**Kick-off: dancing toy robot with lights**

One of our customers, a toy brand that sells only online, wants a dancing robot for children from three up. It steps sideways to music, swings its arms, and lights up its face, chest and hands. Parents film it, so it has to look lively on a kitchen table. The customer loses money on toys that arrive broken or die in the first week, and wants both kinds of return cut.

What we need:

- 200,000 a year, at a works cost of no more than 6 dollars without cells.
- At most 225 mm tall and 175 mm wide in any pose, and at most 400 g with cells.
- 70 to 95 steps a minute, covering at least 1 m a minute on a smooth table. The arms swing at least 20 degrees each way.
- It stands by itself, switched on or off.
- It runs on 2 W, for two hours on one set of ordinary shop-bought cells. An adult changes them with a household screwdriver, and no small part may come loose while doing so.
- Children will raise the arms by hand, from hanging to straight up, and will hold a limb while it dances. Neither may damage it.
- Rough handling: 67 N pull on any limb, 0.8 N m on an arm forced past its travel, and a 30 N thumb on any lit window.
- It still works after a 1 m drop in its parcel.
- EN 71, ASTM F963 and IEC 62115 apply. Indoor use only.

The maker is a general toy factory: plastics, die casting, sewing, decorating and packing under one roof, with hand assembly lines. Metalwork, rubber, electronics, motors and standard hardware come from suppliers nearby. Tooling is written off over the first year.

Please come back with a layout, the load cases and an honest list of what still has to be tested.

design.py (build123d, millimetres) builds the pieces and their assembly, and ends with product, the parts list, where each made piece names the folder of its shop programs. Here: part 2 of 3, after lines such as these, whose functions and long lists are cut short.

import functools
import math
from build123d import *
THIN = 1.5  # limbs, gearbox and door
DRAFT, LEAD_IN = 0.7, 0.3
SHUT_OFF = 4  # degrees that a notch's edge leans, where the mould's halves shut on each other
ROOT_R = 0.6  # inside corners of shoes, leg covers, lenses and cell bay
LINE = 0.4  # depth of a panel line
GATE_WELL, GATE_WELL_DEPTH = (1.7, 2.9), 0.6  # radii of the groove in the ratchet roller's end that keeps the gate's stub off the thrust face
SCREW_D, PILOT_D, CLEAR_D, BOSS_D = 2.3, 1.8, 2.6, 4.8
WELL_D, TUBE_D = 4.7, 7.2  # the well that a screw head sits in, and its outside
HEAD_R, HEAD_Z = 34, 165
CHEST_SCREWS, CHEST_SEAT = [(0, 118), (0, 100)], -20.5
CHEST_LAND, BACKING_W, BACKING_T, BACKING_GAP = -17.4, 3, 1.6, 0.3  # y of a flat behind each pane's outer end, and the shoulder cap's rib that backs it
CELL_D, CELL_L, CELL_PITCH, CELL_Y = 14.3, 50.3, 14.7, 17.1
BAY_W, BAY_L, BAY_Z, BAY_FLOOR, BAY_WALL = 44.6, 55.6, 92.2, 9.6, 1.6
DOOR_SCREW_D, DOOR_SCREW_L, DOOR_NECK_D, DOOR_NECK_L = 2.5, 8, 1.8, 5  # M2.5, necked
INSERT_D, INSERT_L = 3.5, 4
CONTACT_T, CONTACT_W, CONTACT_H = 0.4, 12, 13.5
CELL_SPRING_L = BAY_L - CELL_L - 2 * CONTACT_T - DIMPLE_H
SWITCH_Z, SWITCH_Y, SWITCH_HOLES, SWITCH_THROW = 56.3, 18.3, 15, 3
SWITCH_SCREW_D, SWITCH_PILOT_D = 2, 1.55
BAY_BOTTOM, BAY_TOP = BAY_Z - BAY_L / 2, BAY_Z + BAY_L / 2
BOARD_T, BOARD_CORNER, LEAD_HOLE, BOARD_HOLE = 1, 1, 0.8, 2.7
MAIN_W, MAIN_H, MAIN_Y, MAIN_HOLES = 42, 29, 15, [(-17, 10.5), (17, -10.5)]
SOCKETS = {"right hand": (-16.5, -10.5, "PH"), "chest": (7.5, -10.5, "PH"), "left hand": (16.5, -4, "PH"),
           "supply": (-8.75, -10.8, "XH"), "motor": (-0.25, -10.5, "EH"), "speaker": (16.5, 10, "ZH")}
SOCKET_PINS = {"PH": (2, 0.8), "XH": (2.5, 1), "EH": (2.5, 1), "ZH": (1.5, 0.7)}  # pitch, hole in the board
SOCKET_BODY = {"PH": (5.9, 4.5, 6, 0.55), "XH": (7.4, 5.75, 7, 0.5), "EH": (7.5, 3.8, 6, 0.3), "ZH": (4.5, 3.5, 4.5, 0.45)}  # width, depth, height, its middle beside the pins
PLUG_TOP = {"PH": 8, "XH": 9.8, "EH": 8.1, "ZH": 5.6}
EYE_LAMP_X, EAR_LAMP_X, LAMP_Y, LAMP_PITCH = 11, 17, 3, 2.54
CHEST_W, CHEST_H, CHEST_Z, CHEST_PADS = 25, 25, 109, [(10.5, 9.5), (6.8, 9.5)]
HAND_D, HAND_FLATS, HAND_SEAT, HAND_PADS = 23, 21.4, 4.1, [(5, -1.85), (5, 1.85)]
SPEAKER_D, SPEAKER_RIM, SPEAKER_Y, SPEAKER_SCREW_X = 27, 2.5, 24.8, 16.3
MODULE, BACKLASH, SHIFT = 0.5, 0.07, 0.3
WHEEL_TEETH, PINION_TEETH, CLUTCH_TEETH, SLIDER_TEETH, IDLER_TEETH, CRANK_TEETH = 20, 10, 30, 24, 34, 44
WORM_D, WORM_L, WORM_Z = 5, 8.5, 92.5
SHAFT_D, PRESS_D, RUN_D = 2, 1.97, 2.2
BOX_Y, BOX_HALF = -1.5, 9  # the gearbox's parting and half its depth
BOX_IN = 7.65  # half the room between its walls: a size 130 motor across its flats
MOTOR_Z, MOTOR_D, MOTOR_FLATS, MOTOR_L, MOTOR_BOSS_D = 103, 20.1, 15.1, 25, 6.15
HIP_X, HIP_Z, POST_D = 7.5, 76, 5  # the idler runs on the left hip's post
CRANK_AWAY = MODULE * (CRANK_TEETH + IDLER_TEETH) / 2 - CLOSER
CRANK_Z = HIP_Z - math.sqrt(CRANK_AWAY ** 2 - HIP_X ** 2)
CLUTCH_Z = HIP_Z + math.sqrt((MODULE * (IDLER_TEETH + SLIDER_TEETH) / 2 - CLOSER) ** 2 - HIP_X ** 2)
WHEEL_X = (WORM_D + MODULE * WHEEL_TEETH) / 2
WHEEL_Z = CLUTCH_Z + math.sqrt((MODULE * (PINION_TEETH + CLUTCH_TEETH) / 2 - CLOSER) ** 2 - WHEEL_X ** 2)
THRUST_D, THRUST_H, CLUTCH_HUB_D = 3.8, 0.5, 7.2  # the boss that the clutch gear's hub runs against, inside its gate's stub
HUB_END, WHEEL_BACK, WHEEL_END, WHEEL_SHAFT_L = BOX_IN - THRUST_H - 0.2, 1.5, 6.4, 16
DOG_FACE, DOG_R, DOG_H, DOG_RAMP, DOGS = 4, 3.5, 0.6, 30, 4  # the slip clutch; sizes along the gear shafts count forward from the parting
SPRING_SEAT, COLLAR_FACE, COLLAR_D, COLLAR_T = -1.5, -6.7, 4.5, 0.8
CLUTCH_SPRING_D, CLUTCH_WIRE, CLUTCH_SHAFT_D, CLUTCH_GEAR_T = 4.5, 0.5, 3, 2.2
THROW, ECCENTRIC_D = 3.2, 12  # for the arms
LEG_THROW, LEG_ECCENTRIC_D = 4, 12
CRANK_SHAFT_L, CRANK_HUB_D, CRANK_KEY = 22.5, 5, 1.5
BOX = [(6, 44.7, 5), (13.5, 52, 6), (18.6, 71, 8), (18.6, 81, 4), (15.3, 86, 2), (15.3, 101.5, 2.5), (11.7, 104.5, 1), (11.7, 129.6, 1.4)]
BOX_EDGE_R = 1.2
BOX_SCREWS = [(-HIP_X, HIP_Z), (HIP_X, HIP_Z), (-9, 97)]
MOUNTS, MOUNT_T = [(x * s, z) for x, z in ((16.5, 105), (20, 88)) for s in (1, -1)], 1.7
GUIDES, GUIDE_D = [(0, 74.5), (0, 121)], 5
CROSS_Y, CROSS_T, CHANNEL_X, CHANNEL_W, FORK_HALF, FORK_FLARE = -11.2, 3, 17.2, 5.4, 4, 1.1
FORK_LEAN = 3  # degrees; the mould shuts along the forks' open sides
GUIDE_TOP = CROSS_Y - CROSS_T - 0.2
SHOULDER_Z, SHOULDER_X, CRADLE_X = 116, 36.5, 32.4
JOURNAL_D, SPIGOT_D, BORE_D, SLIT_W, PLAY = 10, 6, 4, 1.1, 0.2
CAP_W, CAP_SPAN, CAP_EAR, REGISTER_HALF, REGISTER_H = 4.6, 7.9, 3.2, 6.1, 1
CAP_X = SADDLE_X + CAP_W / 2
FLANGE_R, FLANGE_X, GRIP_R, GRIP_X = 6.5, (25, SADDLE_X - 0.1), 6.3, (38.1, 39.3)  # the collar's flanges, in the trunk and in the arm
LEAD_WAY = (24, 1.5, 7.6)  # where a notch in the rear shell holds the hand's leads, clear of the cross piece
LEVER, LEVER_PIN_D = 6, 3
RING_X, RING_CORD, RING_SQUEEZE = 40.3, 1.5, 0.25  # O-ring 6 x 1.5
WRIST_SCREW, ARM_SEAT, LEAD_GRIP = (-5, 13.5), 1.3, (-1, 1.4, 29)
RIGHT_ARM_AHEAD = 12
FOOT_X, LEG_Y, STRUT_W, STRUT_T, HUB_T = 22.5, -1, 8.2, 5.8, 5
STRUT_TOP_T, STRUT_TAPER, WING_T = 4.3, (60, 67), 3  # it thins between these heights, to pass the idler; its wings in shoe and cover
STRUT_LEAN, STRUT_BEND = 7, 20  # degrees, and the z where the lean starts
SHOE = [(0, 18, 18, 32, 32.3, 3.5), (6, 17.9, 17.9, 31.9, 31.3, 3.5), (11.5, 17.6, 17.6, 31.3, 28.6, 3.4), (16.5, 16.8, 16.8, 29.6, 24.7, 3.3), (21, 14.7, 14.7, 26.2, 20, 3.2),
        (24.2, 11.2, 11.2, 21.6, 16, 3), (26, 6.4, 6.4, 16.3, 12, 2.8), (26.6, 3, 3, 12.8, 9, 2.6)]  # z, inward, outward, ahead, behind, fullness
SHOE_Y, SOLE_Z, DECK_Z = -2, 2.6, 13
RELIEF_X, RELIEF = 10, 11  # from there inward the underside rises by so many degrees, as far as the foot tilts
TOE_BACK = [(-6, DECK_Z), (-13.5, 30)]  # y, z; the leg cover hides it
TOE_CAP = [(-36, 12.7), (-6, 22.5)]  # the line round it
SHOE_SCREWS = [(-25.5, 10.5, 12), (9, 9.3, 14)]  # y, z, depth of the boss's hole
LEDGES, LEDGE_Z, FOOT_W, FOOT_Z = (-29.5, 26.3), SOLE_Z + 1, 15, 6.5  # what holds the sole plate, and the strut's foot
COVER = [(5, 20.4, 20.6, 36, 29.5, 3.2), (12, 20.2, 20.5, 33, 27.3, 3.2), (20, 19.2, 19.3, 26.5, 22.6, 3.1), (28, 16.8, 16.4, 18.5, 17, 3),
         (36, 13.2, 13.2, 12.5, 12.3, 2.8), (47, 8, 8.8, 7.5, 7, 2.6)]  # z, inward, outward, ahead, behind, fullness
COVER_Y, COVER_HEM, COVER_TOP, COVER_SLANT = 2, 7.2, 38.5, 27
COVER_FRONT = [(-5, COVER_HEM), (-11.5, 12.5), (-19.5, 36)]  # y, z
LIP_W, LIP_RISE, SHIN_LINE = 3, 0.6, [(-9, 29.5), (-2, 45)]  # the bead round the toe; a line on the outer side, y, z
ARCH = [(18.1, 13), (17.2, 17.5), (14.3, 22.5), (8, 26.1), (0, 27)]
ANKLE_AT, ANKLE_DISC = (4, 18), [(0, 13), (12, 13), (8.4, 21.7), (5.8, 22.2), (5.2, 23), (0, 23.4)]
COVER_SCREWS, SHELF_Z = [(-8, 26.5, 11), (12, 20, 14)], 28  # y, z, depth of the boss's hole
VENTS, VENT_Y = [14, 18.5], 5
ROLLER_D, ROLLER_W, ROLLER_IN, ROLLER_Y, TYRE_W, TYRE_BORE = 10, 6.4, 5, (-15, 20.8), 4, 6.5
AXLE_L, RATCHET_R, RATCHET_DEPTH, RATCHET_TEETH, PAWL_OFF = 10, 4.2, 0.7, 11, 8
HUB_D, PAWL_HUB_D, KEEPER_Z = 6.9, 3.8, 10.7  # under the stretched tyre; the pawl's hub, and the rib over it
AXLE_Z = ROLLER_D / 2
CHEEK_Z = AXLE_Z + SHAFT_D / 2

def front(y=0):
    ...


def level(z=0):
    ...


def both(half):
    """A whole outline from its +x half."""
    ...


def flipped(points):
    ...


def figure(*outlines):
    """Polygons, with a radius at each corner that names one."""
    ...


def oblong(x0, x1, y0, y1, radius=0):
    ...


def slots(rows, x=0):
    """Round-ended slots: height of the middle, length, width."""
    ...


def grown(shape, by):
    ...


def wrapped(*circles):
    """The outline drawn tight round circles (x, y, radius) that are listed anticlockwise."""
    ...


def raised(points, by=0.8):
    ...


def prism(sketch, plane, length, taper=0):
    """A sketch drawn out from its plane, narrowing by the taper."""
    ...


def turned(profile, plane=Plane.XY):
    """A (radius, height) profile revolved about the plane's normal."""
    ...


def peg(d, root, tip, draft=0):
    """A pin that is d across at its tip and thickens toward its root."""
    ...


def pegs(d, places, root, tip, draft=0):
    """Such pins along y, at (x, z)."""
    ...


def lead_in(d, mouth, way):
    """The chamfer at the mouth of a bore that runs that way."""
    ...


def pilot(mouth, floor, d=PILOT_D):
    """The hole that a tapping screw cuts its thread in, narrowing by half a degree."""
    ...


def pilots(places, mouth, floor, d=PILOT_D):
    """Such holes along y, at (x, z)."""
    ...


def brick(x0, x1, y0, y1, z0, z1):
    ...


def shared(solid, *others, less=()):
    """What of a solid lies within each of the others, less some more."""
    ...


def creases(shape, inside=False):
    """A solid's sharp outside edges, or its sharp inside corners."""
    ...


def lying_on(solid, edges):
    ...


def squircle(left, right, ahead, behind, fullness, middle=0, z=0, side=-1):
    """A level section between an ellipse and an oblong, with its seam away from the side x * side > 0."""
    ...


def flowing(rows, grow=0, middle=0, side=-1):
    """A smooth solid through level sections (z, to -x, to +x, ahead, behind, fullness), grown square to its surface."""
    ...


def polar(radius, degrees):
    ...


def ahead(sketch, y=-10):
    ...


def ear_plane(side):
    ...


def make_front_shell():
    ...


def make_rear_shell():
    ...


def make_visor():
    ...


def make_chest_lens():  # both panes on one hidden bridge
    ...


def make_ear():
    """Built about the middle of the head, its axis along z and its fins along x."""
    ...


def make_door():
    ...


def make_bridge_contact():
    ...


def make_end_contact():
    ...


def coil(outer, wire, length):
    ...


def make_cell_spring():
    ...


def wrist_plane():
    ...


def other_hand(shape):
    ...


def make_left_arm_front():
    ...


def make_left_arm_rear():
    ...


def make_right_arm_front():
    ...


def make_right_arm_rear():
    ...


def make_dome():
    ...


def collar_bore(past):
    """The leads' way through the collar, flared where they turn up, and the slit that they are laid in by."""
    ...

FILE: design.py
@functools.cache
def make_collar():
    (back, face), tip = FLANGE_X, CHANNEL_X + 1.8
    with BuildPart() as part:
        add(turned([(0, back - 0.05), (FLANGE_R, back), (FLANGE_R, face - 0.03), (JOURNAL_D / 2, face), (JOURNAL_D / 2, GRIP_X[0]), (GRIP_R, GRIP_X[0] + 0.03), (GRIP_R, GRIP_X[1] - 0.03), (SPIGOT_D / 2, GRIP_X[1]),
                    (SPIGOT_D / 2, 44.5), (SPIGOT_D / 2 - 0.2, 45), (0, 45)], Plane.YZ))
        add(turned([(0, tip), (LEVER_PIN_D / 2 - 0.3, tip + 0.02), (LEVER_PIN_D / 2, tip + 0.3), (LEVER_PIN_D / 2, back - 0.7), (2.2, back + 0.1), (2.2, face - 0.15), (0, face - 0.12)],
                   Plane((0, -LEVER, 0), (0, 1, 0), (1, 0, 0))))
        add(collar_bore(1), mode=Mode.SUBTRACT)
    return part.part


@functools.cache
def make_shoulder_cap():
    """Closes a collar's inner bearing, and so holds the arm in the open shell; its rib backs the chest pane. Built about the shoulder axis."""
    r, reach, tip = (JOURNAL_D + PLAY) / 2, CAP_SPAN + CAP_W / 2, CHEST_LAND + BACKING_GAP
    with BuildPart() as part:
        with BuildSketch(Plane.YZ):
            Circle(r + 1.4)
            add(oblong(-10, 0, -10, 10), mode=Mode.INTERSECT)
            add([oblong(-CAP_EAR, 0, -reach - 1, reach + 1), figure([(0, -REGISTER_HALF), (REGISTER_H, 0.2 - REGISTER_HALF), (REGISTER_H, REGISTER_HALF - 0.2), (0, REGISTER_HALF)])])
            Circle(r, mode=Mode.SUBTRACT)
            Polygon((0, -r), (REGISTER_H + 1, -r - 0.4), (REGISTER_H + 1, r + 0.4), (0, r), align=None, mode=Mode.SUBTRACT)
        extrude(amount=CAP_W, both=True)
        add(prism(oblong(-CAP_W / 2, CAP_W / 2, -reach, reach, CAP_W / 2 - 0.1), front(REGISTER_H), 9, 0.5), mode=Mode.INTERSECT)
        add(pegs(CLEAR_D, [(0, CAP_SPAN), (0, -CAP_SPAN)], -5, 2), mode=Mode.SUBTRACT)
        add(prism(oblong(-BACKING_T / 2, BACKING_T / 2, -BACKING_W / 2, BACKING_W / 2), front(tip), tip + r + 0.5, -1))
        fillet(creases(part.part, inside=True).filter_by(lambda edge: (edge @ 0.5).Y < -r), ROOT_R)
    return part.part


# Gearbox. Gears are built along z, which points forward in the robot, with z = 0 at the gearbox's parting

def toothed(teeth, shift=0):
    """An involute outline, 20 degrees, with a tooth on +x."""
    pitch = MODULE * teeth / 2
    base, tip, root = pitch * math.cos(math.radians(20)), pitch + MODULE * (1 + shift - 0.1 * (shift > 0)), pitch - MODULE * (1.35 - shift)
    involute = lambda r: math.tan(math.acos(base / r)) - math.acos(base / r)
    thick = MODULE * (math.pi / 2 + 2 * shift * math.tan(math.radians(20))) - BACKLASH
    half = lambda r: math.degrees(thick / 2 / pitch + involute(pitch) - involute(max(r, base)))
    start = max(root, base)
    radii = (start, start + 0.4 * (tip - start), tip)
    step = 360 / teeth
    with BuildLine() as tooth:
        for s in (1, -1):
            ThreePointArc(*(polar(r, s * half(r)) for r in radii))
            if start > root:
                Line(polar(root, s * half(root)), polar(start, s * half(start)))
        ThreePointArc(polar(tip, -half(tip)), (tip, 0), polar(tip, half(tip)))
        Line(polar(root, half(root)), polar(root, step - half(root)))
    return Face(Wire([edge.rotate(Axis.Z, k * step) for k in range(teeth) for edge in tooth.edges()]))


def axial(d, z0, z1, draft=0, x=0):
    return peg(d, (x, 0, z0), (x, 0, z1), draft)


def bore(d, mouth):
    """A shaft's hole right through, chamfered at the rear face, where the shaft enters."""
    return [axial(d, -9, 20), lead_in(d, (0, 0, mouth), (0, 0, 1))]


def gate_well(end):
    inner, outer = GATE_WELL
    return turned([(inner, end), (inner + 0.1, end - GATE_WELL_DEPTH), (outer - 0.1, end - GATE_WELL_DEPTH), (outer, end)])


def dogs(inner, outer, play=0):
    """The clutch's ramped face teeth, between two radii."""
    tooth = prism(figure(both([(0.2 + play, DOG_FACE - DOG_H - play), (0.2 + play + (DOG_H + play) / math.tan(math.radians(DOG_RAMP)), DOG_FACE)])), Plane.YZ.offset(inner), outer - inner)
    return [Rot(0, 0, 360 * k / DOGS) * tooth for k in range(DOGS)]


def worm_bore(past=0):
    return [axial(PRESS_D, -past, WORM_L + 30), lead_in(PRESS_D, (0, 0, WORM_L), (0, 0, -1))]


@functools.cache
def make_worm():
    lead, tip, root, slope = math.pi * MODULE, WORM_D / 2 + MODULE, WORM_D / 2 - 1.2 * MODULE, math.tan(math.radians(20))
    gap = lambda r: lead / 4 + (r - WORM_D / 2) * slope
    with BuildPart() as groove:
        with BuildLine() as path:
            Helix(lead, lead, WORM_D / 2)
        with BuildSketch(Plane.XZ):
            Polygon((root, -gap(root)), (tip + 0.1, -gap(tip + 0.1)), (tip + 0.1, gap(tip + 0.1)), (root, gap(root)), align=None)
        sweep(path=path.line, is_frenet=True)
    with BuildPart() as part:
        add(axial(2 * tip, 0, WORM_L))
        first = (WHEEL_Z - WORM_Z + 1) % lead - 1 - lead
        for turn in range(math.ceil((WORM_L + 1 - first) / lead)):
            add(Pos(0, 0, first + turn * lead) * groove.part, mode=Mode.SUBTRACT)
        add(worm_bore(1), mode=Mode.SUBTRACT)
    return part.part


@functools.cache
def make_worm_wheel():
    with BuildPart() as part:
        add(prism(toothed(WHEEL_TEETH), level(-WHEEL_BACK), 2 * WHEEL_BACK))
        add(prism(toothed(PINION_TEETH, SHIFT), level(WHEEL_BACK), WHEEL_END - WHEEL_BACK))
        add(bore(RUN_D, -WHEEL_BACK), mode=Mode.SUBTRACT)
    return part.part


@functools.cache
def make_clutch_gear():
    with BuildPart() as part:
        add(prism(toothed(CLUTCH_TEETH, -SHIFT), level(DOG_FACE), CLUTCH_GEAR_T))
        add([axial(CLUTCH_HUB_D, DOG_FACE + 1, HUB_END, DRAFT), *dogs(1.9, DOG_R - 0.15)])
        add(bore(PRESS_D, DOG_FACE), mode=Mode.SUBTRACT)
    return part.part


@functools.cache
def make_clutch_pinion():
    back = COLLAR_FACE + DOG_H
    with BuildPart() as part:
        add(prism(toothed(SLIDER_TEETH), level(back), 2.5))
        add(axial(2 * DOG_R, back + 1, DOG_FACE, 0.5))
        add(dogs(0, DOG_R + 0.5, 0.04) + [axial(CLUTCH_SPRING_D + 0.3, back - 1, SPRING_SEAT, 0.5), *bore(CLUTCH_SHAFT_D + PLAY, SPRING_SEAT)], mode=Mode.SUBTRACT)
    return part.part


def make_clutch_spring():
    return coil(CLUTCH_SPRING_D, CLUTCH_WIRE, SPRING_SEAT - COLLAR_FACE)


def collared(end, *steps):
    """A headed shaft from the gearbox's rear face to that end, with a collar just inside the wall; steps: its outline beyond the collar."""
    r, back = SHAFT_D / 2, COLLAR_FACE - COLLAR_T
    return [(0, -BOX_HALF), (r - 0.2, -BOX_HALF), (r, 0.3 - BOX_HALF), (r, back), (COLLAR_D / 2, back), (COLLAR_D / 2, COLLAR_FACE), *steps, (r, end - 0.3), (r - 0.2, end), (0, end)]


def clutch_shaft_profile():
    """Its shoulder stops the clutch gear, and so sets the spring."""
    return collared(BOX_HALF, (CLUTCH_SHAFT_D / 2, COLLAR_FACE), (CLUTCH_SHAFT_D / 2, DOG_FACE), (SHAFT_D / 2, DOG_FACE))


def crank_shaft_profile():
    """Its collar stops the crank gear."""
    return collared(CRANK_SHAFT_L - BOX_HALF, (SHAFT_D / 2, COLLAR_FACE))


def pin_profile(start, length):
    r = SHAFT_D / 2
    return [(0, start), (r - 0.2, start), (r, start + 0.2), (r, start + length - 0.2), (r - 0.2, start + length), (0, start + length)]


def make_clutch_shaft():  # knurled under the clutch gear
    return turned(clutch_shaft_profile())


def make_crank_shaft():  # knurled under both eccentrics
    return turned(crank_shaft_profile())


CRANK_FRONT, GEAR_T = 2.3, 3
CRANK_FACE = COLLAR_FACE + GEAR_T
CAM_BACK, CAM_FRONT = BOX_HALF + 0.5, CRANK_SHAFT_L - BOX_HALF


@functools.cache
def make_idler_gear():
    back = CRANK_FACE - GEAR_T
    with BuildPart() as part:
        add(prism(toothed(IDLER_TEETH), level(CRANK_FACE), -GEAR_T))
        add(axial(POST_D + 3, CRANK_FACE - 1, BOX_Y - LEG_Y - HUB_T / 2 - 0.15, DRAFT))
        add(bore(POST_D + 0.35, back), mode=Mode.SUBTRACT)
    return part.part


@functools.cache
def make_crank_gear():
    """The last gear, with the eccentric that both legs ride on, and a notch for the arm eccentric's key."""
    r = LEG_ECCENTRIC_D / 2
    with BuildPart() as part:
        add(prism(toothed(CRANK_TEETH), level(CRANK_FACE), -GEAR_T))
        add(turned([(2.4, CRANK_FACE - 1.7), (9, CRANK_FACE - 1.7), (9.1, -8), (2.3, -8)]), mode=Mode.SUBTRACT)
        add(turned([(0, CRANK_FACE), (r + 0.04, CRANK_FACE), (r - 0.01, CRANK_FRONT - 0.2), (r - 0.2, CRANK_FRONT), (0, CRANK_FRONT)], Plane((LEG_THROW, 0, 0))))
        add([axial(6.2, CRANK_FRONT + 1, CRANK_FACE, DRAFT, LEG_THROW + 1.4), *bore(PRESS_D, COLLAR_FACE)], mode=Mode.SUBTRACT)
        add(brick(0, LEG_THROW, -CRANK_KEY / 2 - 0.03, CRANK_KEY / 2 + 0.03, CRANK_FRONT - CRANK_KEY, CRANK_FRONT + 1), mode=Mode.SUBTRACT)
    return part.part


@functools.cache
def make_arm_eccentric():
    """Its hub is the crank's front journal. It stops on the crank gear, and its key times the arms a quarter turn from the legs."""
    r, hub, key = ECCENTRIC_D / 2, CRANK_HUB_D / 2, CRANK_KEY / 2
    with BuildPart() as part:
        add(turned([(0, CAM_BACK), (r, CAM_BACK), (r - 0.03, CAM_FRONT - 0.5), (r - 0.5, CAM_FRONT), (0, CAM_FRONT)], Plane((THROW, 0, 0))))
        add(turned([(0, CRANK_FRONT), (hub - LEAD_IN, CRANK_FRONT), (hub - 0.02, CRANK_FRONT + LEAD_IN), (hub + 0.04, CAM_BACK), (0, CAM_BACK)]))
        add([axial(5.4, CAM_FRONT + 1, CAM_BACK + 1.5, DRAFT, THROW + 1.8), *bore(PRESS_D, CRANK_FRONT)], mode=Mode.SUBTRACT)
        tip = CRANK_FRONT - CRANK_KEY + 0.2
        add(prism(figure(both([(key - LEAD_IN, tip), (key, tip + LEAD_IN), (key, CRANK_FRONT + 0.5)])), front(hub - 0.45), hub - 0.45 - 1.1))
    return part.part


SHAFTS, WHEEL = [(0, CRANK_Z), (0, CLUTCH_Z)], [(WHEEL_X, WHEEL_Z)]
HIPS = BOX_SCREWS[:2]


def box_outline(grow=0):
    return grown(figure(both(BOX)), grow) if grow else figure(both(BOX))


def box_openings(side):
    """A half's share of the slot for the struts, and of the window over the motor's terminals."""
    return [prism(oblong(-22, 22, 25, HIP_Z + 0.3), front(BOX_Y), BOX_Y - LEG_Y - side * (STRUT_T / 2 + 0.4), SHUT_OFF),
            prism(oblong(-9, 9, MOTOR_Z + MOTOR_L - 1, 132), front(BOX_Y), -side * 5.3, SHUT_OFF)]


def floor_corners(half, floor):
    """Where walls and bosses stand on a half's floor, but for the two faces that the motor lies between."""
    on_floor = creases(half, inside=True).filter_by(lambda edge: abs((edge @ 0.5).Y - floor) < 0.01)
    return on_floor.filter_by(lambda edge: (edge @ 0.5).Z < MOTOR_Z - 1 or abs((edge @ 0.5).X) > 1)


def box_half(side):
    """A tray on the side y * side > 0 of the parting, with the shelf that the motor stands on and a blind seat for the worm wheel's shaft."""
    floor, thrust = BOX_Y + side * BOX_IN, BOX_Y + side * ((WHEEL_BACK if side > 0 else WHEEL_END) + 0.15)
    with BuildPart() as part:
        add(prism(box_outline(), front(BOX_Y), -side * BOX_HALF, DRAFT))
        fillet(part.faces().sort_by(Axis.Y, reverse=side > 0)[0].edges(), BOX_EDGE_R)
        add(prism(box_outline(-THIN + 0.03), front(BOX_Y), -side * BOX_IN, 0.5), mode=Mode.SUBTRACT)
        fillet(floor_corners(part.part, floor), THIN / 2)
        add(prism(oblong(-14.3, 14.3, MOTOR_Z - 1.4, MOTOR_Z), front(floor), side * BOX_IN, 0.5) & prism(box_outline(-0.7), front(BOX_Y), -side * BOX_HALF))
        add(pegs(BOSS_D - 0.4, WHEEL, floor, thrust, DRAFT))
        add(pegs(SHAFT_D + 0.05, WHEEL, BOX_Y, BOX_Y + side * (WHEEL_SHAFT_L / 2 + 0.05)), mode=Mode.SUBTRACT)
        add(lead_in(SHAFT_D + 0.05, (WHEEL_X, thrust, WHEEL_Z), (0, side, 0)), mode=Mode.SUBTRACT)
        add(box_openings(side) + [peg(MOTOR_BOSS_D + 0.15, (0, BOX_Y, MOTOR_Z - 2), (0, BOX_Y, MOTOR_Z + 1))], mode=Mode.SUBTRACT)
    return part.part


@functools.cache
def make_gearbox_rear():
    floor = BOX_Y + BOX_IN
    with BuildPart() as part:
        add(box_half(1))
        for x, z in MOUNTS:
            add(prism(figure([(x + math.copysign(3.3, x), z - 3.3, 3.2), (x + math.copysign(3.3, x), z + 3.3, 3.2), *((x - math.copysign(5.3, x), z + k * 3.3) for k in (1, -1))]), front(BOX_Y), -MOUNT_T))
        add(pegs(POST_D + 3, HIPS[:1], floor, LEG_Y + HUB_T / 2 + 0.15, DRAFT) + pegs(POST_D + 3, HIPS[1:], floor, BOX_Y - CRANK_FACE + GEAR_T + 0.1, DRAFT))
        add(pegs(POST_D - 0.15, HIPS, floor, BOX_Y - BOX_IN, 0.5) + pegs(BOSS_D, BOX_SCREWS[2:], floor, BOX_Y - BOX_IN, 0.5))
        fillet(floor_corners(part.part, floor), THIN / 2)
        add(pilots(BOX_SCREWS, BOX_Y - BOX_IN, floor) + pegs(RUN_D, SHAFTS, 0, 10) + pegs(CLEAR_D, MOUNTS, -5, 5), mode=Mode.SUBTRACT)
        add([lead_in(RUN_D, (x, floor, z), (0, 1, 0)) for x, z in SHAFTS], mode=Mode.SUBTRACT)
    return part.part


@functools.cache
def make_gearbox_front():
    floor, face = BOX_Y - BOX_IN, BOX_Y - BOX_HALF
    with BuildPart() as part:
        add(box_half(-1))
        add(pegs(POST_D + 2.8, HIPS, floor, LEG_Y - HUB_T / 2 - 0.15, DRAFT) + pegs(CRANK_HUB_D + 3, SHAFTS[:1], floor, BOX_Y - CRANK_FRONT - 0.2, DRAFT))
        fillet(floor_corners(part.part, floor), THIN / 2)
        add(pegs(THRUST_D, SHAFTS[1:], floor, floor + THRUST_H, DRAFT))
        r = GUIDE_D / 2
        add([turned([(0, face), (r + 1.25, face), (r + 1.25, CROSS_Y + 0.1), (r, CROSS_Y + 0.1), (r, GUIDE_TOP + LEAD_IN), (r - LEAD_IN, GUIDE_TOP), (0, GUIDE_TOP)], Plane((x, 0, z), (1, 0, 0), (0, 1, 0))) for x, z in GUIDES])
        add(pegs(POST_D, HIPS, 0, floor, 0.5) + pegs(CLEAR_D, BOX_SCREWS, -12, floor + 0.5) + pilots(GUIDES, GUIDE_TOP, floor + 0.5), mode=Mode.SUBTRACT)
        add(pegs(CRANK_HUB_D + PLAY, SHAFTS[:1], face - 0.1, 0, 0.5) + pegs(RUN_D, SHAFTS[1:], -12, 0), mode=Mode.SUBTRACT)
        add([lead_in(CRANK_HUB_D + PLAY + 0.2, (0, face, CRANK_Z), (0, 1, 0)), lead_in(RUN_D, (0, floor + THRUST_H, CLUTCH_Z), (0, -1, 0))], mode=Mode.SUBTRACT)
        add([lead_in(POST_D + 0.1, (x, LEG_Y - HUB_T / 2 - 0.15, z), (0, -1, 0)) for x, z in HIPS], mode=Mode.SUBTRACT)
    return part.part


def fork_end(side):
    """The left fork takes a pin ahead of the shoulder axis, the right one a pin behind it."""
    return LEVER + 1 if side < 0 else 2.5 - LEVER


def fork_plan(side):
    """A fork as seen from above: its open side leans in toward its end."""
    tip, end, face = CHANNEL_X + CHANNEL_W, fork_end(side), CROSS_Y - CROSS_T - 1
    lean = (end - CROSS_Y) * math.tan(math.radians(FORK_LEAN))
    return prism(figure([(0, face), (side * tip, face), (side * tip, CROSS_Y), (side * (tip - lean), end), (0, end)]), level(SHOULDER_Z - 10), 20)


def fork_slot(side):
    """The pin's way in from the front, through a flared mouth."""
    half, end, face = (LEVER_PIN_D + PLAY) / 2, fork_end(side) + 1, CROSS_Y - CROSS_T
    wide = half - 0.02 + (end - CROSS_Y) * math.tan(math.radians(0.5))
    edge = [(end, half - 0.02), (CROSS_Y, wide), (face - 0.1, wide + FORK_FLARE)]
    outline = [(y, SHOULDER_Z + s * z) for s in (1, -1) for y, z in edge[::s]]
    return prism(figure(outline), Plane.YZ.offset(side * (CHANNEL_X + 1.45)), side * 6)


@functools.cache
def make_cross_piece():
    yoke, wide, half, tip = (ECCENTRIC_D + PLAY) / 2 - 0.02, ECCENTRIC_D / 2 + THROW + 0.3, LEVER_PIN_D / 2 + 1.8, CHANNEL_X + CHANNEL_W
    with BuildPart() as part:
        with BuildSketch(front(CROSS_Y)):
            add(figure(both([(wide + 2.6, CRANK_Z - yoke - 2.6, 7), (wide + 2.6, CRANK_Z + yoke + 2.6, 7), (4.7, CRANK_Z + yoke + 2.6, 0.4), (4.7, HIP_Z + 8), (6, HIP_Z + 12),
                             (6, SHOULDER_Z - 10, 3), (CHANNEL_X, SHOULDER_Z - FORK_HALF), (tip, SHOULDER_Z - FORK_HALF), (tip, SHOULDER_Z + FORK_HALF),
                             (6, SHOULDER_Z + FORK_HALF, 2), (6, GUIDES[1][1] + 8.7, 4)])))
            add(oblong(-wide, wide, CRANK_Z - yoke, CRANK_Z + yoke, 5), mode=Mode.SUBTRACT)
            with Locations(*GUIDES):
                SlotCenterToCenter(2 * THROW + 0.7, GUIDE_D + PLAY, rotation=90, mode=Mode.SUBTRACT)
        extrude(amount=CROSS_T)
        for side in (1, -1):
            add(prism(oblong(side * CHANNEL_X, side * (tip + 1), SHOULDER_Z - half, SHOULDER_Z + half), front(CROSS_Y), -20, 0.5) & fork_plan(side))
            add(fork_slot(side), mode=Mode.SUBTRACT)
    return part.part


# Legs

SLOT_TURN = math.degrees(math.atan2(CRANK_Z + LEG_THROW - HIP_Z, -HIP_X))


def strut_x(z):
    """The strut's middle at that height, from the hip."""
    return FOOT_X - HIP_X - (z - STRUT_BEND) * math.tan(math.radians(STRUT_LEAN))


@functools.cache
def make_strut():
    """Built about its hip. Turned half round it is the other leg, with its slotted plate in the other layer."""
    foot, low, half, slot = FOOT_X - HIP_X, DECK_Z - HIP_Z, STRUT_W / 2, LEG_ECCENTRIC_D / 2 + 0.15
    beside = lambda z, off: (strut_x(z) + off, z - HIP_Z)
    near, far = (polar(CRANK_AWAY + s * (LEG_THROW + 0.3), SLOT_TURN) for s in (-1, 1))
    with BuildPart() as part:
        with BuildSketch(front()):
            Polygon((0.4, -3), (5.2, -7.3), beside(61, 0.8 - half), beside(53, 0.8 - half), beside(45, -half), beside(STRUT_BEND, -half), (foot - half, FOOT_Z - HIP_Z),
                    (foot + half, FOOT_Z - HIP_Z), beside(STRUT_BEND, half), beside(65, half), (2.6, 2.4), align=None)
        extrude(amount=STRUT_T / 2, both=True)
        thick, thin = (z - HIP_Z for z in STRUT_TAPER)
        cheek = [(STRUT_T / 2, thick), (STRUT_T, thick), (STRUT_T, 5), (STRUT_TOP_T / 2, 5), (STRUT_TOP_T / 2, thin)]
        add(prism(figure(cheek, flipped(cheek)), Plane.YZ, 25), mode=Mode.SUBTRACT)
        with BuildSketch(front()):  # wings that take the shoe's deck and the cover's shelf between them
            add([oblong(foot - FOOT_W / 2, foot + FOOT_W / 2, z0, z1, 0.5) for z0, z1 in ((FOOT_Z - HIP_Z, low - THIN - 0.13), (low + 0.03, low + 2.5))])
            with Locations(*(beside(SHELF_Z + s * (THIN + 0.15), 0) for s in (1, -1))):
                RectangleRounded(STRUT_W + 3, THIN, 0.5)
        extrude(amount=WING_T / 2, both=True)
        add(pegs(POST_D + 2.4, [(0, 0)], -HUB_T / 2, HUB_T / 2))
        with BuildSketch(front(-0.1)):
            add(wrapped((0, 0, 4.8), (*near, slot + 3.6), (*far, slot + 4), (*beside(52, 0), 2), (*beside(62, 1), 2)))
            add(wrapped((*near, slot), (*far, slot)), mode=Mode.SUBTRACT)
        extrude(amount=HUB_T / 2 - 0.1)
        add(pegs(POST_D + 0.25, [(0, 0)], -5, 5) + [lead_in(POST_D + 0.25, (0, s * HUB_T / 2, 0), (0, -s, 0)) for s in (1, -1)], mode=Mode.SUBTRACT)
    return part.part


def sideways(sketch, side, start=0, taper=DRAFT):
    """A sketch in (y, z), drawn out from a foot's middle plane to one side."""
    return prism(sketch, Plane.YZ.offset(side * start), side * 25, taper)


def foot_screws(side, screws):
    """A half's bosses and their holes: the screws go in from the inner side."""
    along = lambda d, y, z, root, tip, draft=0: peg(d, (side * root, y, z), (side * tip, y, z), draft)
    bosses = [along(BOSS_D if side > 0 else TUBE_D, y, z, 24, 0, 0.5) for y, z, _ in screws]
    if side > 0:
        return bosses, [pilot((0, y, z), (depth, y, z)) for y, z, depth in screws]
    return bosses, [hole for y, z, _ in screws for hole in (along(WELL_D, y, z, 24, THIN, 0.5), along(CLEAR_D, y, z, 3, -1))]


def relief(lift=0):
    """What is cut from under the left foot's inner edge."""
    rise = math.tan(math.radians(RELIEF))
    return prism(figure([(-RELIEF_X, SOLE_Z + lift), (-RELIEF_X - 12, SOLE_Z + lift + 12 * rise), (-RELIEF_X - 12, -3), (-RELIEF_X, -3)]), front(40), 80)

@functools.cache
def shoe_body(side, grow=0):
    """The left shoe's solid on its outer (1) or inner (-1) side; grown inward it is open below, between two ledges."""
    floor = SOLE_Z - grow * (LEDGE_Z - SOLE_Z) / THIN
    opening = [(LEDGES[0] - THIN - grow, floor), (LEDGES[0] - THIN - grow, -2), (LEDGES[1] + THIN + grow, -2), (LEDGES[1] + THIN + grow, floor)] if grow else []
    profile = [(-40, floor), *opening, (35, floor), (35, DECK_Z + grow), (TOE_BACK[0][0] + 0.7 * grow, DECK_Z + grow), (TOE_BACK[1][0] + 1.1 * grow, 30), (-40, 30)]
    return shared(flowing(SHOE, grow, SHOE_Y, side), sideways(figure(profile), side, grow))


def cheek_places():
    return [y + s * (ROLLER_W / 2 + 0.2) for y in ROLLER_Y for s in (-1, 1)]


@functools.cache
def shoe_half(side):
    bosses, holes = foot_screws(side, SHOE_SCREWS)
    strut = STRUT_T / 2 + 0.02
    with BuildPart() as room:
        add(shoe_body(side, -THIN))
        # Ribs that bear on the axles, one that keeps the pawl from falling over, and two that take the strut's foot between them
        cheeks = cheek_places()
        ribs = [oblong(*sorted((y, y + way)), CHEEK_Z - 0.1, 28) for y, way in zip(cheeks, (-1.6, 1.6, -1.6, 8))]
        ribs += [oblong(cheeks[1] - RATCHET_W, cheeks[1] + 0.8, KEEPER_Z, KEEPER_Z + THIN)]
        ribs += [oblong(*sorted((LEG_Y + s * strut, LEG_Y + s * (strut + 1.6))), FOOT_Z, 28) for s in (1, -1)]
        add([prism(rib, Plane.YZ.offset(side * 18), -side * 18, 0.5) for rib in ribs] + bosses, mode=Mode.SUBTRACT)
        fillet(creases(room.part).filter_by(lambda edge: side * (edge @ 0.5).X > 0.1 and (edge @ 0.5).Z > LEDGE_Z + 0.5), ROOT_R)
    with BuildPart() as part:
        add(shoe_body(side))
        add(shared(sideways(figure(TOE_CAP + raised(TOE_CAP)[::-1]), side, -1, 0), less=[flowing(SHOE, -LINE, SHOE_Y, side)]), mode=Mode.SUBTRACT)
        add(room.part, mode=Mode.SUBTRACT)
        add([brick(-STRUT_W / 2 - 0.05, STRUT_W / 2 + 0.05, LEG_Y - strut - 0.03, LEG_Y + strut + 0.03, FOOT_Z, DECK_Z + 1), *holes, *([relief()] if side < 0 else [])], mode=Mode.SUBTRACT)
    return part.part


def make_left_shoe_outer():
    return shoe_half(1)


def make_left_shoe_inner():
    return shoe_half(-1)


def make_right_shoe_outer():
    return other_hand(shoe_half(1))


def make_right_shoe_inner():
    return other_hand(shoe_half(-1))


def sole(side):
    """Carries two rollers toward the inner edge, and a pawl that lies to +x of the front one on both feet."""
    roller, top = -side * ROLLER_IN, SOLE_Z + THIN
    _, half, _, toe, heel, fullness = SHOE[1]
    outline = Face(squircle(*(size - THIN - 0.2 for size in (half, half, toe, heel)), fullness, SHOE_Y))
    with BuildPart() as part:
        under, over = (relief(lift) if side > 0 else relief(lift).mirror(Plane.YZ) for lift in (0, THIN))
        add([prism(outline, level(SOLE_Z), THIN), shared(prism(outline, level(SOLE_Z), 2 * THIN), over)])
        add(brick(-20, 20, LEDGES[0] + 0.2, LEDGES[1] - 0.2, 0, 9), mode=Mode.INTERSECT)
        add(under, mode=Mode.SUBTRACT)
        for y, s in zip(LEDGES, (-1, 1)):  # tongues that lie on the shoe's ledges
            add(shared(prism(outline, level(LEDGE_Z + 0.1), 1.3), brick(-8, 8, y - s * 1.6, y + s * 5, 0, 9)))
        for y, s in zip(cheek_places(), (-1, 1, -1, 1)):
            pins = [roller, roller + PAWL_OFF] if y < 0 else [roller]
            add(prism(oblong(pins[0] - 2.4, pins[-1] + 2.1, y, y + s * 2.7), level(top), CHEEK_Z - top - 0.15))
            add([brick(x - SHAFT_D / 2, x + SHAFT_D / 2, y, y + s * (AXLE_L - ROLLER_W - 0.3) / 2, AXLE_Z - SHAFT_D / 2, 9) for x in pins], mode=Mode.SUBTRACT)
        add([prism(oblong(roller - 5.4, roller + 5.4, y - ROLLER_W / 2 - 0.2, y + ROLLER_W / 2 + 0.2), level(0), CHEEK_Z) for y in ROLLER_Y], mode=Mode.SUBTRACT)
        add(prism(oblong(roller, roller + PAWL_OFF + 3.5, ROLLER_Y[0] - ROLLER_W / 2 - 0.2, ROLLER_Y[0] + ROLLER_W / 2 + 0.2), level(0), CHEEK_Z), mode=Mode.SUBTRACT)
    return part.part


def make_left_sole():
    return sole(1)


def make_right_sole():
    return sole(-1)


RATCHET_W, UNDERCUT = ROLLER_W - TYRE_W, 3  # degrees by which a tooth leans over the pawl
PAWL_TURN = math.degrees(math.acos((RATCHET_R - RATCHET_DEPTH + 0.3) / PAWL_OFF))


def make_ratchet_roller():
    step = 360 / RATCHET_TEETH
    with BuildPart() as part:
        with BuildSketch(level(-ROLLER_W / 2)):
            Polygon(*(polar(r, PAWL_TURN + k * step + turn) for k in range(RATCHET_TEETH) for r, turn in ((RATCHET_R - RATCHET_DEPTH, 0), (RATCHET_R, -UNDERCUT), (RATCHET_R, 4))), align=None)
        extrude(amount=RATCHET_W)
        add(axial(HUB_D, 1 - ROLLER_W / 2, ROLLER_W / 2))
        add([gate_well(ROLLER_W / 2), *bore(RUN_D, -ROLLER_W / 2)], mode=Mode.SUBTRACT)
    return part.part


def make_tyre():
    bore, out = TYRE_BORE / 2, ROLLER_D / 2
    return turned([(bore, 0), (out - 0.4, 0), (out, 0.4), (out, TYRE_W - 0.6), (out - 0.4, TYRE_W - 0.2), (bore, TYRE_W - 0.2)])


def make_plain_roller():
    half, out = ROLLER_W / 2, ROLLER_D / 2
    return turned([(RUN_D / 2, LEAD_IN - half), (RUN_D / 2 + LEAD_IN, -half), (2.3, -half), (2.4, -0.7), (3.7, -0.7), (3.8, -2.8), (out - 0.4, -2.8), (out, -2.4), (out, 2.4), (out - 0.4, 2.8), (3.8, 2.8), (3.7, 0.7), (2.4, 0.7), (2.3, half), (RUN_D / 2, half)])


def make_pawl():
    """Built about its pin; its own weight lays the tip in the ratchet."""
    low, high = ((x - PAWL_OFF, y) for x, y in (polar(RATCHET_R - RATCHET_DEPTH + 0.12, PAWL_TURN - 2), polar(RATCHET_R + 0.6, PAWL_TURN - 3 * UNDERCUT)))
    with BuildPart() as part:
        with BuildSketch(level(-ROLLER_W / 2)):
            Polygon(low, (-3.2, 2.4), (-1.5, 0), (0.8, 1.5), (-2.6, 4), high, align=None)
        extrude(amount=RATCHET_W - 0.3)
        add(axial(PAWL_HUB_D, -ROLLER_W / 2, ROLLER_W / 2))
        add(axial(RUN_D, -9, 9), mode=Mode.SUBTRACT)
    return part.part


@functools.cache
def cover_body(side, grow=0):
    """The left leg cover's solid on its outer (1) or inner (-1) side; grown inward it is open below."""
    hem = COVER_HEM + 3 * grow
    profile = [(COVER_FRONT[0][0] - 5 * grow, hem), *((y - grow, z) for y, z in COVER_FRONT[1:]), (COVER_FRONT[-1][0] - grow, 50), (35, 50), (35, hem)]
    with BuildPart() as part:
        add(shared(flowing(COVER, grow, COVER_Y, side), sideways(figure(profile), side, grow, 1.5)))
        if side > 0:
            disc = ANKLE_DISC if not grow else [(0, 11.5), (10.7 + grow, 11.5), (8.4 + 0.7 * grow, 22 + 0.8 * grow), (0, 22.2 + 0.8 * grow)]
            add(turned(disc, Plane((0, *ANKLE_AT), (0, 0.6, 0.8), (1, 0, 0))))
    return part.part


def cover_top():
    return Pos(0, 0, COVER_TOP) * Rot(0, -COVER_SLANT, 0) * brick(-60, 60, -70, 70, 0, 70)


def arch():
    with BuildSketch() as sketch:
        with BuildLine():
            for points in (ARCH, flipped(ARCH)[::-1]):
                ThreePointArc(*points[:3])
                ThreePointArc(*points[2:])
            Polyline(ARCH[0], (ARCH[0][0] + 0.15, 0), (-ARCH[0][0] - 0.15, 0), (-ARCH[0][0], ARCH[0][1]))
        make_face()
    toe = prism(figure([(-40, DECK_Z), *((y + 0.5, z) for y, z in TOE_BACK), (-40, 30)]), Plane.YZ.offset(-25), 50)
    return shared(ahead(sketch.sketch, -1), less=[shared(brick(-25, 25, -20, 0, DECK_Z + 0.5, 30), less=[toe])])


@functools.cache
def cover_half(side):
    bosses, holes = foot_screws(side, COVER_SCREWS)
    waist = strut_x(SHELF_Z) + HIP_X - FOOT_X
    with BuildPart() as room:
        add(cover_body(side, -THIN))
        if side > 0:
            fillet(creases(room.part).sort_by(lambda edge: (edge @ 0.5).X)[-1], THIN / 2)  # the floor of the ankle disc
        add(bosses, mode=Mode.SUBTRACT)
        shelf = prism(oblong(COVER_SCREWS[0][0] - 1, 25, SHELF_Z - THIN / 2 - 0.1, SHELF_Z + THIN / 2 + 0.1), Plane.YZ.offset(side * 22), -side * 22, 0.5)
        add(shared(shelf, less=[brick(waist - STRUT_W / 2 - 0.15, waist + STRUT_W / 2 + 0.15, LEG_Y - STRUT_T / 2 - 0.1, LEG_Y + STRUT_T / 2 + 0.1, 20, 35)]), mode=Mode.SUBTRACT)
        roots = lying_on(flowing(COVER, -THIN, COVER_Y, side), creases(room.part))  # of the shelf and the boss in it
        fillet(roots.filter_by(lambda edge: side * (edge @ 0.5).X > 1 and (edge @ 0.5).Y > -12 and abs((edge @ 0.5).Z - SHELF_Z) < BOSS_D), ROOT_R)
    with BuildPart() as part:
        add(cover_body(side))
        add(shared(flowing(COVER, 0.5, COVER_Y, side), brick(0, side * 8, -30, -3, 29.5, 46)))
        edge = [(COVER_FRONT[0][0], COVER_HEM), *COVER_FRONT[1:]]
        add(shared(flowing(COVER, LIP_RISE, COVER_Y, side), sideways(figure(edge + [(y + LIP_W, z) for y, z in edge[::-1]]), side, 0, 1.5)))
        if side > 0:
            line = SHIN_LINE + [(y + 0.9, z) for y, z in SHIN_LINE[::-1]]
            add(shared(sideways(figure(line), side, 5, 0), less=[flowing(COVER, -LINE, COVER_Y, side)]), mode=Mode.SUBTRACT)
        else:
            add(shared(prism(slots([(z, 13, 1.6) for z in VENTS], VENT_Y), Plane.YZ.offset(-10), -15), less=[flowing(COVER, -LINE, COVER_Y, side)]), mode=Mode.SUBTRACT)
        add(room.part, mode=Mode.SUBTRACT)
        add([cover_top(), arch()], mode=Mode.SUBTRACT)
        add(holes, mode=Mode.SUBTRACT)
    return part.part


def make_left_cover_outer():
    return cover_half(1)


def make_left_cover_inner():
    return cover_half(-1)


def make_right_cover_outer():
    return other_hand(cover_half(1))


def make_right_cover_inner():
    return other_hand(cover_half(-1))


# Circuit boards, bare, with their parts' side up

CHEST_HOLES = [(x, z - CHEST_Z) for x, z in CHEST_SCREWS]


def board(outline, screw_holes, lead_holes, *more_holes):
    with BuildPart() as part:
        with BuildSketch():
            add(outline)
            for places, d in ((screw_holes, BOARD_HOLE), (lead_holes, LEAD_HOLE), *more_holes):
                if places:
                    with Locations(*places):
                        Circle(d / 2, mode=Mode.SUBTRACT)
        extrude(amount=BOARD_T)
    return part.part


def pin_places(series):
    return [s * SOCKET_PINS[series][0] / 2 for s in (1, -1)]


def make_main_board():
    sockets = [([(x + pin, y) for pin in pin_places(series)], SOCKET_PINS[series][1]) for x, y, series in SOCKETS.values()]
    lamps = [hole for side in (1, -1) for s in (1, -1) for hole in ((side * EYE_LAMP_X + s * LAMP_PITCH / 2, LAMP_Y), (side * EAR_LAMP_X, LAMP_Y + s * LAMP_PITCH / 2))]
    return board(oblong(-MAIN_W / 2, MAIN_W / 2, -MAIN_H / 2, MAIN_H / 2, BOARD_CORNER), MAIN_HOLES, lamps, *sockets)


def make_chest_board():
    return board(oblong(-CHEST_W / 2, CHEST_W / 2, -CHEST_H / 2, CHEST_H / 2, BOARD_CORNER), CHEST_HOLES, CHEST_PADS)


def make_hand_board():
    with BuildSketch() as outline:
        Circle(HAND_D / 2)
        Rectangle(HAND_FLATS, HAND_D + 1, mode=Mode.INTERSECT)
    return board(outline.sketch, [], HAND_PADS)


# Bought parts

def pan_head(shank, d, head, washer=0):
    """A pan head with a cross recess on that shank; head: its radius and height; with a washer of that diameter."""
    r, high = head
    brim = [(washer / 2, 0), (washer / 2, 0.5), (r, 0.6)] if washer else [(r, 0)]
    with BuildPart() as part:
        add(turned([*shank, *brim, (r, 0.58 * high), (0.67 * r, high), (0, high)]))
        with BuildSketch(level(high - 1)):
            Rectangle(d, 0.5)
            Rectangle(0.5, d)
        extrude(amount=2, mode=Mode.SUBTRACT)
    return part.part


def screw(length, washer=0, d=SCREW_D, head=(2.2, 1.9)):
    """A tapping screw."""
    return pan_head([(0, -length), (0.1 * d, -length), (d / 2, 0.8 * d - length), (d / 2, 0)], d, head, washer)


def make_door_screw():
    r, neck = DOOR_SCREW_D / 2, DOOR_NECK_D / 2
    return pan_head([(0, -DOOR_SCREW_L), (neck, -DOOR_SCREW_L), (r, 0.3 - DOOR_SCREW_L), (r, -DOOR_NECK_L), (neck, -DOOR_NECK_L), (neck, 0)], DOOR_SCREW_D, (2.25, 1.7))


def make_insert():
    return turned([(DOOR_SCREW_D / 2, -INSERT_L), (INSERT_D / 2, -INSERT_L), (INSERT_D / 2, 0), (DOOR_SCREW_D / 2, 0)])


def make_switch_screw():
    return screw(6, d=SWITCH_SCREW_D, head=(1.9, 1.66))


def make_long_screw():
    return screw(8)


def make_short_screw():
    return screw(6)


def make_washer_screw():
    return screw(5, 7)


def make_axle():
    return turned(pin_profile(0, AXLE_L))


def make_wheel_shaft():
    return turned(pin_profile(0, WHEEL_SHAFT_L))


def make_o_ring():
    with BuildPart() as part:
        Torus((SPIGOT_D + RING_CORD) / 2, RING_CORD / 2)
    return part.part


def make_lead_tie():
    """A cable tie of 2.5 mm, drawn tight round two leads and cut short; its top lies on z = 0."""
    with BuildPart() as part:
        with BuildSketch():
            SlotOverall(4.2, 3, rotation=90)
            SlotOverall(2.2, 1, rotation=90, mode=Mode.SUBTRACT)
        extrude(amount=-2.5)
        add(brick(1.2, 4.7, -2.2, 2.2, 0, -4.4))
    return part.part


def make_cell():
    r = CELL_D / 2
    return turned([(0, 0), (r - 0.4, 0), (r, 0.5), (r, 48.6), (r - 0.4, 49.1), (2.55, 49.1), (2.55, CELL_L), (0, CELL_L)])


TERMINAL_X, TERMINAL_L = 7, 3


def make_motor():
    with BuildPart() as part:
        with BuildSketch():
            Circle(MOTOR_D / 2)
            Rectangle(MOTOR_D, MOTOR_FLATS, mode=Mode.INTERSECT)
        extrude(amount=-MOTOR_L)
        add([axial(MOTOR_BOSS_D, 0, 1.7), axial(10, -MOTOR_L, -MOTOR_L - 2)])
        add([brick(s * TERMINAL_X - 0.2, s * TERMINAL_X + 0.2, -1, 1, -MOTOR_L, -MOTOR_L - TERMINAL_L) for s in (1, -1)])
        add(axial(SHAFT_D + 0.06, 2, -MOTOR_L - 0.1), mode=Mode.SUBTRACT)
    return part.part


def make_motor_shaft():
    return turned(pin_profile(-MOTOR_L, MOTOR_L + 9.4))


def make_speaker():
    r = SPEAKER_D / 2
    with BuildPart() as part:
        add(turned([(0, 0.6), (4, 1.4), (r - 1.5, 0.5), (r - 1.5, 0), (r, 0), (r, SPEAKER_RIM), (8, SPEAKER_RIM + 0.4), (7.5, 5), (0, 5)]))
        add([brick(s * 3, s * 5, 9, 11, SPEAKER_RIM, SPEAKER_RIM + 0.8) for s in (1, -1)])
    return part.part


SWITCH_PLATE, SWITCH_BODY, SWITCH_PINS = 0.5, 5.5, 9


def make_switch():
    """Its plate lies on z = 0, its body and terminals above."""
    with BuildPart() as part:
        with BuildSketch():
            RectangleRounded(19.5, 5.6, 1)
            with GridLocations(SWITCH_HOLES, 0, 2, 1):
                Circle(SWITCH_SCREW_D / 2 + 0.1, mode=Mode.SUBTRACT)
        extrude(amount=SWITCH_PLATE)
        add([brick(-5.2, 5.2, -2.8, 2.8, 0, SWITCH_BODY), *(brick(x - 0.2, x + 0.2, -0.8, 0.8, SWITCH_BODY, SWITCH_PINS) for x in (-3, 0, 3))])
        add([brick(-1.5 - SWITCH_THROW / 2, 1.5 + SWITCH_THROW / 2, -1.55, 1.55, -1, 1), brick(-3 - SWITCH_THROW / 2, 3 + SWITCH_THROW / 2, -2.05, 2.05, 0.5, 3.1)], mode=Mode.SUBTRACT)
    return part.part


def make_switch_knob():
    with BuildPart() as part:
        add([brick(-3, 3, -2, 2, 0.55, 3.05), brick(-1.5, 1.5, -1.5, 1.5, -10, 1)])
    return part.part


def housing(series, inset, z0, z1):
    """A block of a socket or plug, so far inside the socket's outline."""
    width, depth, _, off = SOCKET_BODY[series]
    return brick(inset - width / 2, width / 2 - inset, off + inset - depth / 2, off + depth / 2 - inset, z0, z1)


def plug_key(series, half, top):
    """The rib that lets a plug in one way round only, or its slot."""
    _, depth, _, off = SOCKET_BODY[series]
    return brick(-half, half, off + 1, off + depth / 2, 1.5, top)


def jst_socket(series):
    high, pin = SOCKET_BODY[series][2], SOCKET_PINS[series][1] - 0.2
    with BuildPart() as part:
        add(housing(series, 0, 0, high))
        add([housing(series, 0.5, 1.5, high), plug_key(series, 0.55, high)], mode=Mode.SUBTRACT)
        add([axial(pin, -3.4, high - 0.7, 0, x) for x in pin_places(series)])
    return part.part


def jst_plug(series):
    high, pin = SOCKET_BODY[series][2], SOCKET_PINS[series][1] - 0.2
    with BuildPart() as part:
        add([housing(series, 0.5, 1.5, high + 0.5), plug_key(series, 0.5, high + 0.2), housing(series, 0.05, high + 0.2, PLUG_TOP[series])])
        add([axial(pin, 0, high - 0.5, 0, x) for x in pin_places(series)], mode=Mode.SUBTRACT)
    return part.part


def make_socket():
    return jst_socket("PH")


def make_plug():
    return jst_plug("PH")


def make_supply_socket():
    return jst_socket("XH")


def make_supply_plug():
    return jst_plug("XH")


def make_motor_socket():
    return jst_socket("EH")


def make_motor_plug():
    return jst_plug("EH")


def make_speaker_socket():
    return jst_socket("ZH")


def make_speaker_plug():
    return jst_plug("ZH")


# Places

def facing(x, y, z, turn=0):
    """A piece's z pointing forward and its y up."""
    return Pos(x, y, z) * Rot(90, 0, 0) * Rot(0, 0, turn)


def driven(at, way):
    return Location(Plane(at, z_dir=-Vector(way)))


def from_front(places, y):
    return [driven((x, y, z), (0, 1, 0)) for x, z, *_ in places]


def from_behind(places, y):
    return [driven((x, y, z), (0, -1, 0)) for x, z, *_ in places]


def arm_place(side):
    return Pos(0, 0, SHOULDER_Z) * Rot(-RIGHT_ARM_AHEAD * (side < 0), 0, 0)


def wrist_place(side):
    return arm_place(side) * Rot(0, 0, 90 - 90 * side) * Location(wrist_plane())


def meshed(turn, teeth, others, dx, dz):
    """The turn at which a gear that stands so far off has a gap for this gear's tooth."""
    way = math.degrees(math.atan2(dz, dx))
    return way + 180 + (way - turn) * teeth / others - 180 / others


def wire(colour, *points):
    """A lead of 1 mm through points (x, y, z) of the trunk or (body, x, y, z)."""
    named = [(p[0], Vector(p[1:])) if isinstance(p[0], str) else ("trunk", Vector(p)) for p in points]
    last = len(named) - 1
    ways = [((named[k][1] - named[max(k - 1, 0)][1]).normalized() if k else Vector()) + ((named[k + 1][1] - named[k][1]).normalized() if k < last else Vector()) for k in range(last + 1)]
    return {"d": 1, "finish": colour + " plastic", "through": [[name, list(at), list(way.normalized())] for (name, at), way in zip(named, ways)]}


def plugged(name, s, drop=-1):
    """The last points of a lead that bends into pin s of a plug."""
    x, z, series = SOCKETS[name]
    x, y, z = x + s * pin_places(series)[0], MAIN_Y - BOARD_T - PLUG_TOP[series], HEAD_Z + z
    return [(x, y - 5.5, z + drop * 5), (x, y - 4.2, z + drop * 1.4), (x, y - 1, z), (x, y, z)]


def hand_lead(side, s):
    name = "left" if side > 0 else "right"
    on_arm = lambda x, y, z: (name + " arm", *(arm_place(side) * Pos(side * x, y, z)).position)
    up = lambda x, y, h: on_arm(*wrist_plane().from_local_coords((x, y, h)))
    x, y = HAND_PADS[0][0], s * 0.55
    way_x, way_y, way_z = LEAD_WAY[0], LEAD_WAY[1] + y, SHOULDER_Z + LEAD_WAY[2]
    return wire("red" if s * side > 0 else "black", up(x, s * HAND_PADS[1][1], HAND_SEAT + BOARD_T), up(x, s * HAND_PADS[1][1], 9), up(2, y + 1.4, 16.5),
                *(up(LEAD_GRIP[0], LEAD_GRIP[1] + y, LEAD_GRIP[2] + k) for k in (-6, -3.5, 1, 4)),
                on_arm(51, y + 1.3, -6.5), on_arm(47.7, y + 0.8, -1.7), on_arm(43.5, y, 0), (side * 30, y, SHOULDER_Z), (side * (way_x + 1.4), y + 0.4, SHOULDER_Z + 1.3),
                (side * way_x, way_y, way_z - 2.2), (side * way_x, way_y, way_z), (side * (way_x - 1.5), way_y - 0.2, way_z + 2.8), (side * 18.4, y, 129), (side * 17.2, y - 2.5, 134), (side * 17, y - 3, 141),
                *plugged(name + " hand", s * side))


if __name__ == "__main__":
    front_shell, rear_shell, visor, chest_lens, ear, door = make_front_shell(), make_rear_shell(), make_visor(), make_chest_lens(), make_ear(), make_door()
    bridge_contact, end_contact, cell_spring, cell = make_bridge_contact(), make_end_contact(), make_cell_spring(), make_cell()
    collar, o_ring, dome, hand_board = make_collar(), make_o_ring(), make_dome(), make_hand_board()
    strut, ratchet_roller, tyre, plain_roller, pawl, axle = make_strut(), make_ratchet_roller(), make_tyre(), make_plain_roller(), make_pawl(), make_axle()
    long_screw, short_screw, washer_screw, socket, plug = make_long_screw(), make_short_screw(), make_washer_screw(), make_socket(), make_plug()
    switch_screw, lead_tie, shoulder_cap = make_switch_screw(), make_lead_tie(), make_shoulder_cap()

    SIDES = (1, -1)
    idler_turn = meshed(90, CRANK_TEETH, IDLER_TEETH, HIP_X, HIP_Z - CRANK_Z)
    clutch_turn = meshed(idler_turn, IDLER_TEETH, SLIDER_TEETH, -HIP_X, CLUTCH_Z - HIP_Z)
    wheel_turn = meshed(clutch_turn, CLUTCH_TEETH, PINION_TEETH, WHEEL_X, WHEEL_Z - CLUTCH_Z)
    worm_turn = (wheel_turn - 180) * WHEEL_TEETH
    clutch_at, wheel_at = facing(0, BOX_Y, CLUTCH_Z, clutch_turn), facing(WHEEL_X, BOX_Y, WHEEL_Z, wheel_turn)
    motor_at, board_at = Pos(0, BOX_Y, MOTOR_Z) * Rot(180, 0, 0), facing(0, MAIN_Y, HEAD_Z)
    bay_end = {1: Pos(0, BAY_FLOOR, BAY_TOP) * Rot(0, 180, 0), -1: Pos(0, BAY_FLOOR, BAY_BOTTOM)}
    minus_ends = [bay_end[end] * Pos(-end * k * CELL_PITCH, CELL_Y - BAY_FLOOR, CONTACT_T) for k, end in ((-1, 1), (0, -1), (1, 1))]
    shoulder_at = [Pos(0, 0, SHOULDER_Z) * Rot(0, 0, 90 - 90 * s) for s in SIDES]
    roller_x = [s * (FOOT_X - ROLLER_IN) for s in SIDES]
    axle_places = [(x + off, y) for x in roller_x for off, y in ((0, ROLLER_Y[0]), (0, ROLLER_Y[1]), (PAWL_OFF, ROLLER_Y[0]))]
    socket_at = {name: board_at * Pos(x, y, BOARD_T) for name, (x, y, _) in SOCKETS.items()}
    lamp_sockets = [socket_at[name] for name in ("right hand", "chest", "left hand")]

    assembly = Compound(children=[
        Pos(0, 0, 0) * rear_shell,  # Rear shell-1
        Pos(0, 0, 0) * front_shell,  # Front shell-1
        Pos(0, 0, 0) * visor,  # Visor-1
        Pos(0, 0, 0) * chest_lens,  # Chest lens-1
        *[Location(ear_plane(s)) * ear for s in SIDES],  # Ear cap
        Pos(0, 0, 0) * door,  # Battery door-1
        *[bay_end[end] * Pos(CELL_PITCH / 2, 0, 0) * bridge_contact for end in SIDES],  # Bridge contact
        *[bay_end[end] * Pos(-CELL_PITCH, 0, 0) * end_contact for end in SIDES],  # End contact
        *[place * cell_spring for place in minus_ends],  # Cell spring
        *[place * Pos(0, 0, CELL_SPRING_L) * cell for place in minus_ends],  # Cell
        facing(0, SWITCH_Y, SWITCH_Z) * make_switch(),  # Switch-1
        facing(-SWITCH_THROW / 2, SWITCH_Y, SWITCH_Z) * make_switch_knob(),  # Switch knob-1
        facing(0, SPEAKER_Y, HEAD_Z) * make_speaker(),  # Speaker-1
        board_at * make_main_board(),  # Main board-1
        *[place * socket for place in lamp_sockets],  # Socket
        *[place * plug for place in lamp_sockets],  # Plug
        socket_at["supply"] * make_supply_socket(),  # Supply socket-1
        socket_at["supply"] * make_supply_plug(),  # Supply plug-1
        socket_at["motor"] * make_motor_socket(),  # Motor socket-1
        socket_at["motor"] * make_motor_plug(),  # Motor plug-1
        socket_at["speaker"] * make_speaker_socket(),  # Speaker socket-1
        socket_at["speaker"] * make_speaker_plug(),  # Speaker plug-1
        facing(0, CHEST_SEAT + BOARD_T, CHEST_Z) * make_chest_board(),  # Chest board-1
        Pos(0, 0, 0) * make_gearbox_rear(),  # Gearbox rear-1
        Pos(0, 0, 0) * make_gearbox_front(),  # Gearbox front-1
        motor_at * make_motor(),  # Motor-1
        motor_at * make_motor_shaft(),  # Motor shaft-1
        Pos(0, BOX_Y, WORM_Z) * Rot(0, 0, worm_turn) * make_worm(),  # Worm-1
        wheel_at * make_worm_wheel(),  # Worm wheel-1
        wheel_at * Pos(0, 0, -WHEEL_SHAFT_L / 2) * make_wheel_shaft(),  # Wheel shaft-1
        clutch_at * make_clutch_shaft(),  # Clutch shaft-1
        clutch_at * make_clutch_gear(),  # Clutch gear-1
        clutch_at * make_clutch_pinion(),  # Clutch pinion-1
        clutch_at * Pos(0, 0, COLLAR_FACE) * make_clutch_spring(),  # Clutch spring-1
        facing(HIP_X, BOX_Y, HIP_Z, idler_turn) * make_idler_gear(),  # Idler gear-1
        facing(0, BOX_Y, CRANK_Z) * make_crank_shaft(),  # Crank shaft-1
        facing(0, BOX_Y, CRANK_Z, 90) * make_crank_gear(),  # Crank gear-1
        facing(0, BOX_Y, CRANK_Z) * make_arm_eccentric(),  # Arm eccentric-1
        Pos(0, 0, 0) * make_cross_piece(),  # Cross piece-1
        *[place * collar for place in shoulder_at],  # Shoulder collar
        *[Pos(s * CAP_X, 0, SHOULDER_Z) * shoulder_cap for s in SIDES],  # Shoulder cap
        *[place * Pos(RING_X, 0, 0) * Rot(0, 90, 0) * o_ring for place in shoulder_at],  # Friction ring
        arm_place(1) * make_left_arm_front(),  # Left arm front-1
        arm_place(1) * make_left_arm_rear(),  # Left arm rear-1
        arm_place(-1) * make_right_arm_front(),  # Right arm front-1
        arm_place(-1) * make_right_arm_rear(),  # Right arm rear-1
        *[wrist_place(s) * dome for s in SIDES],  # Dome
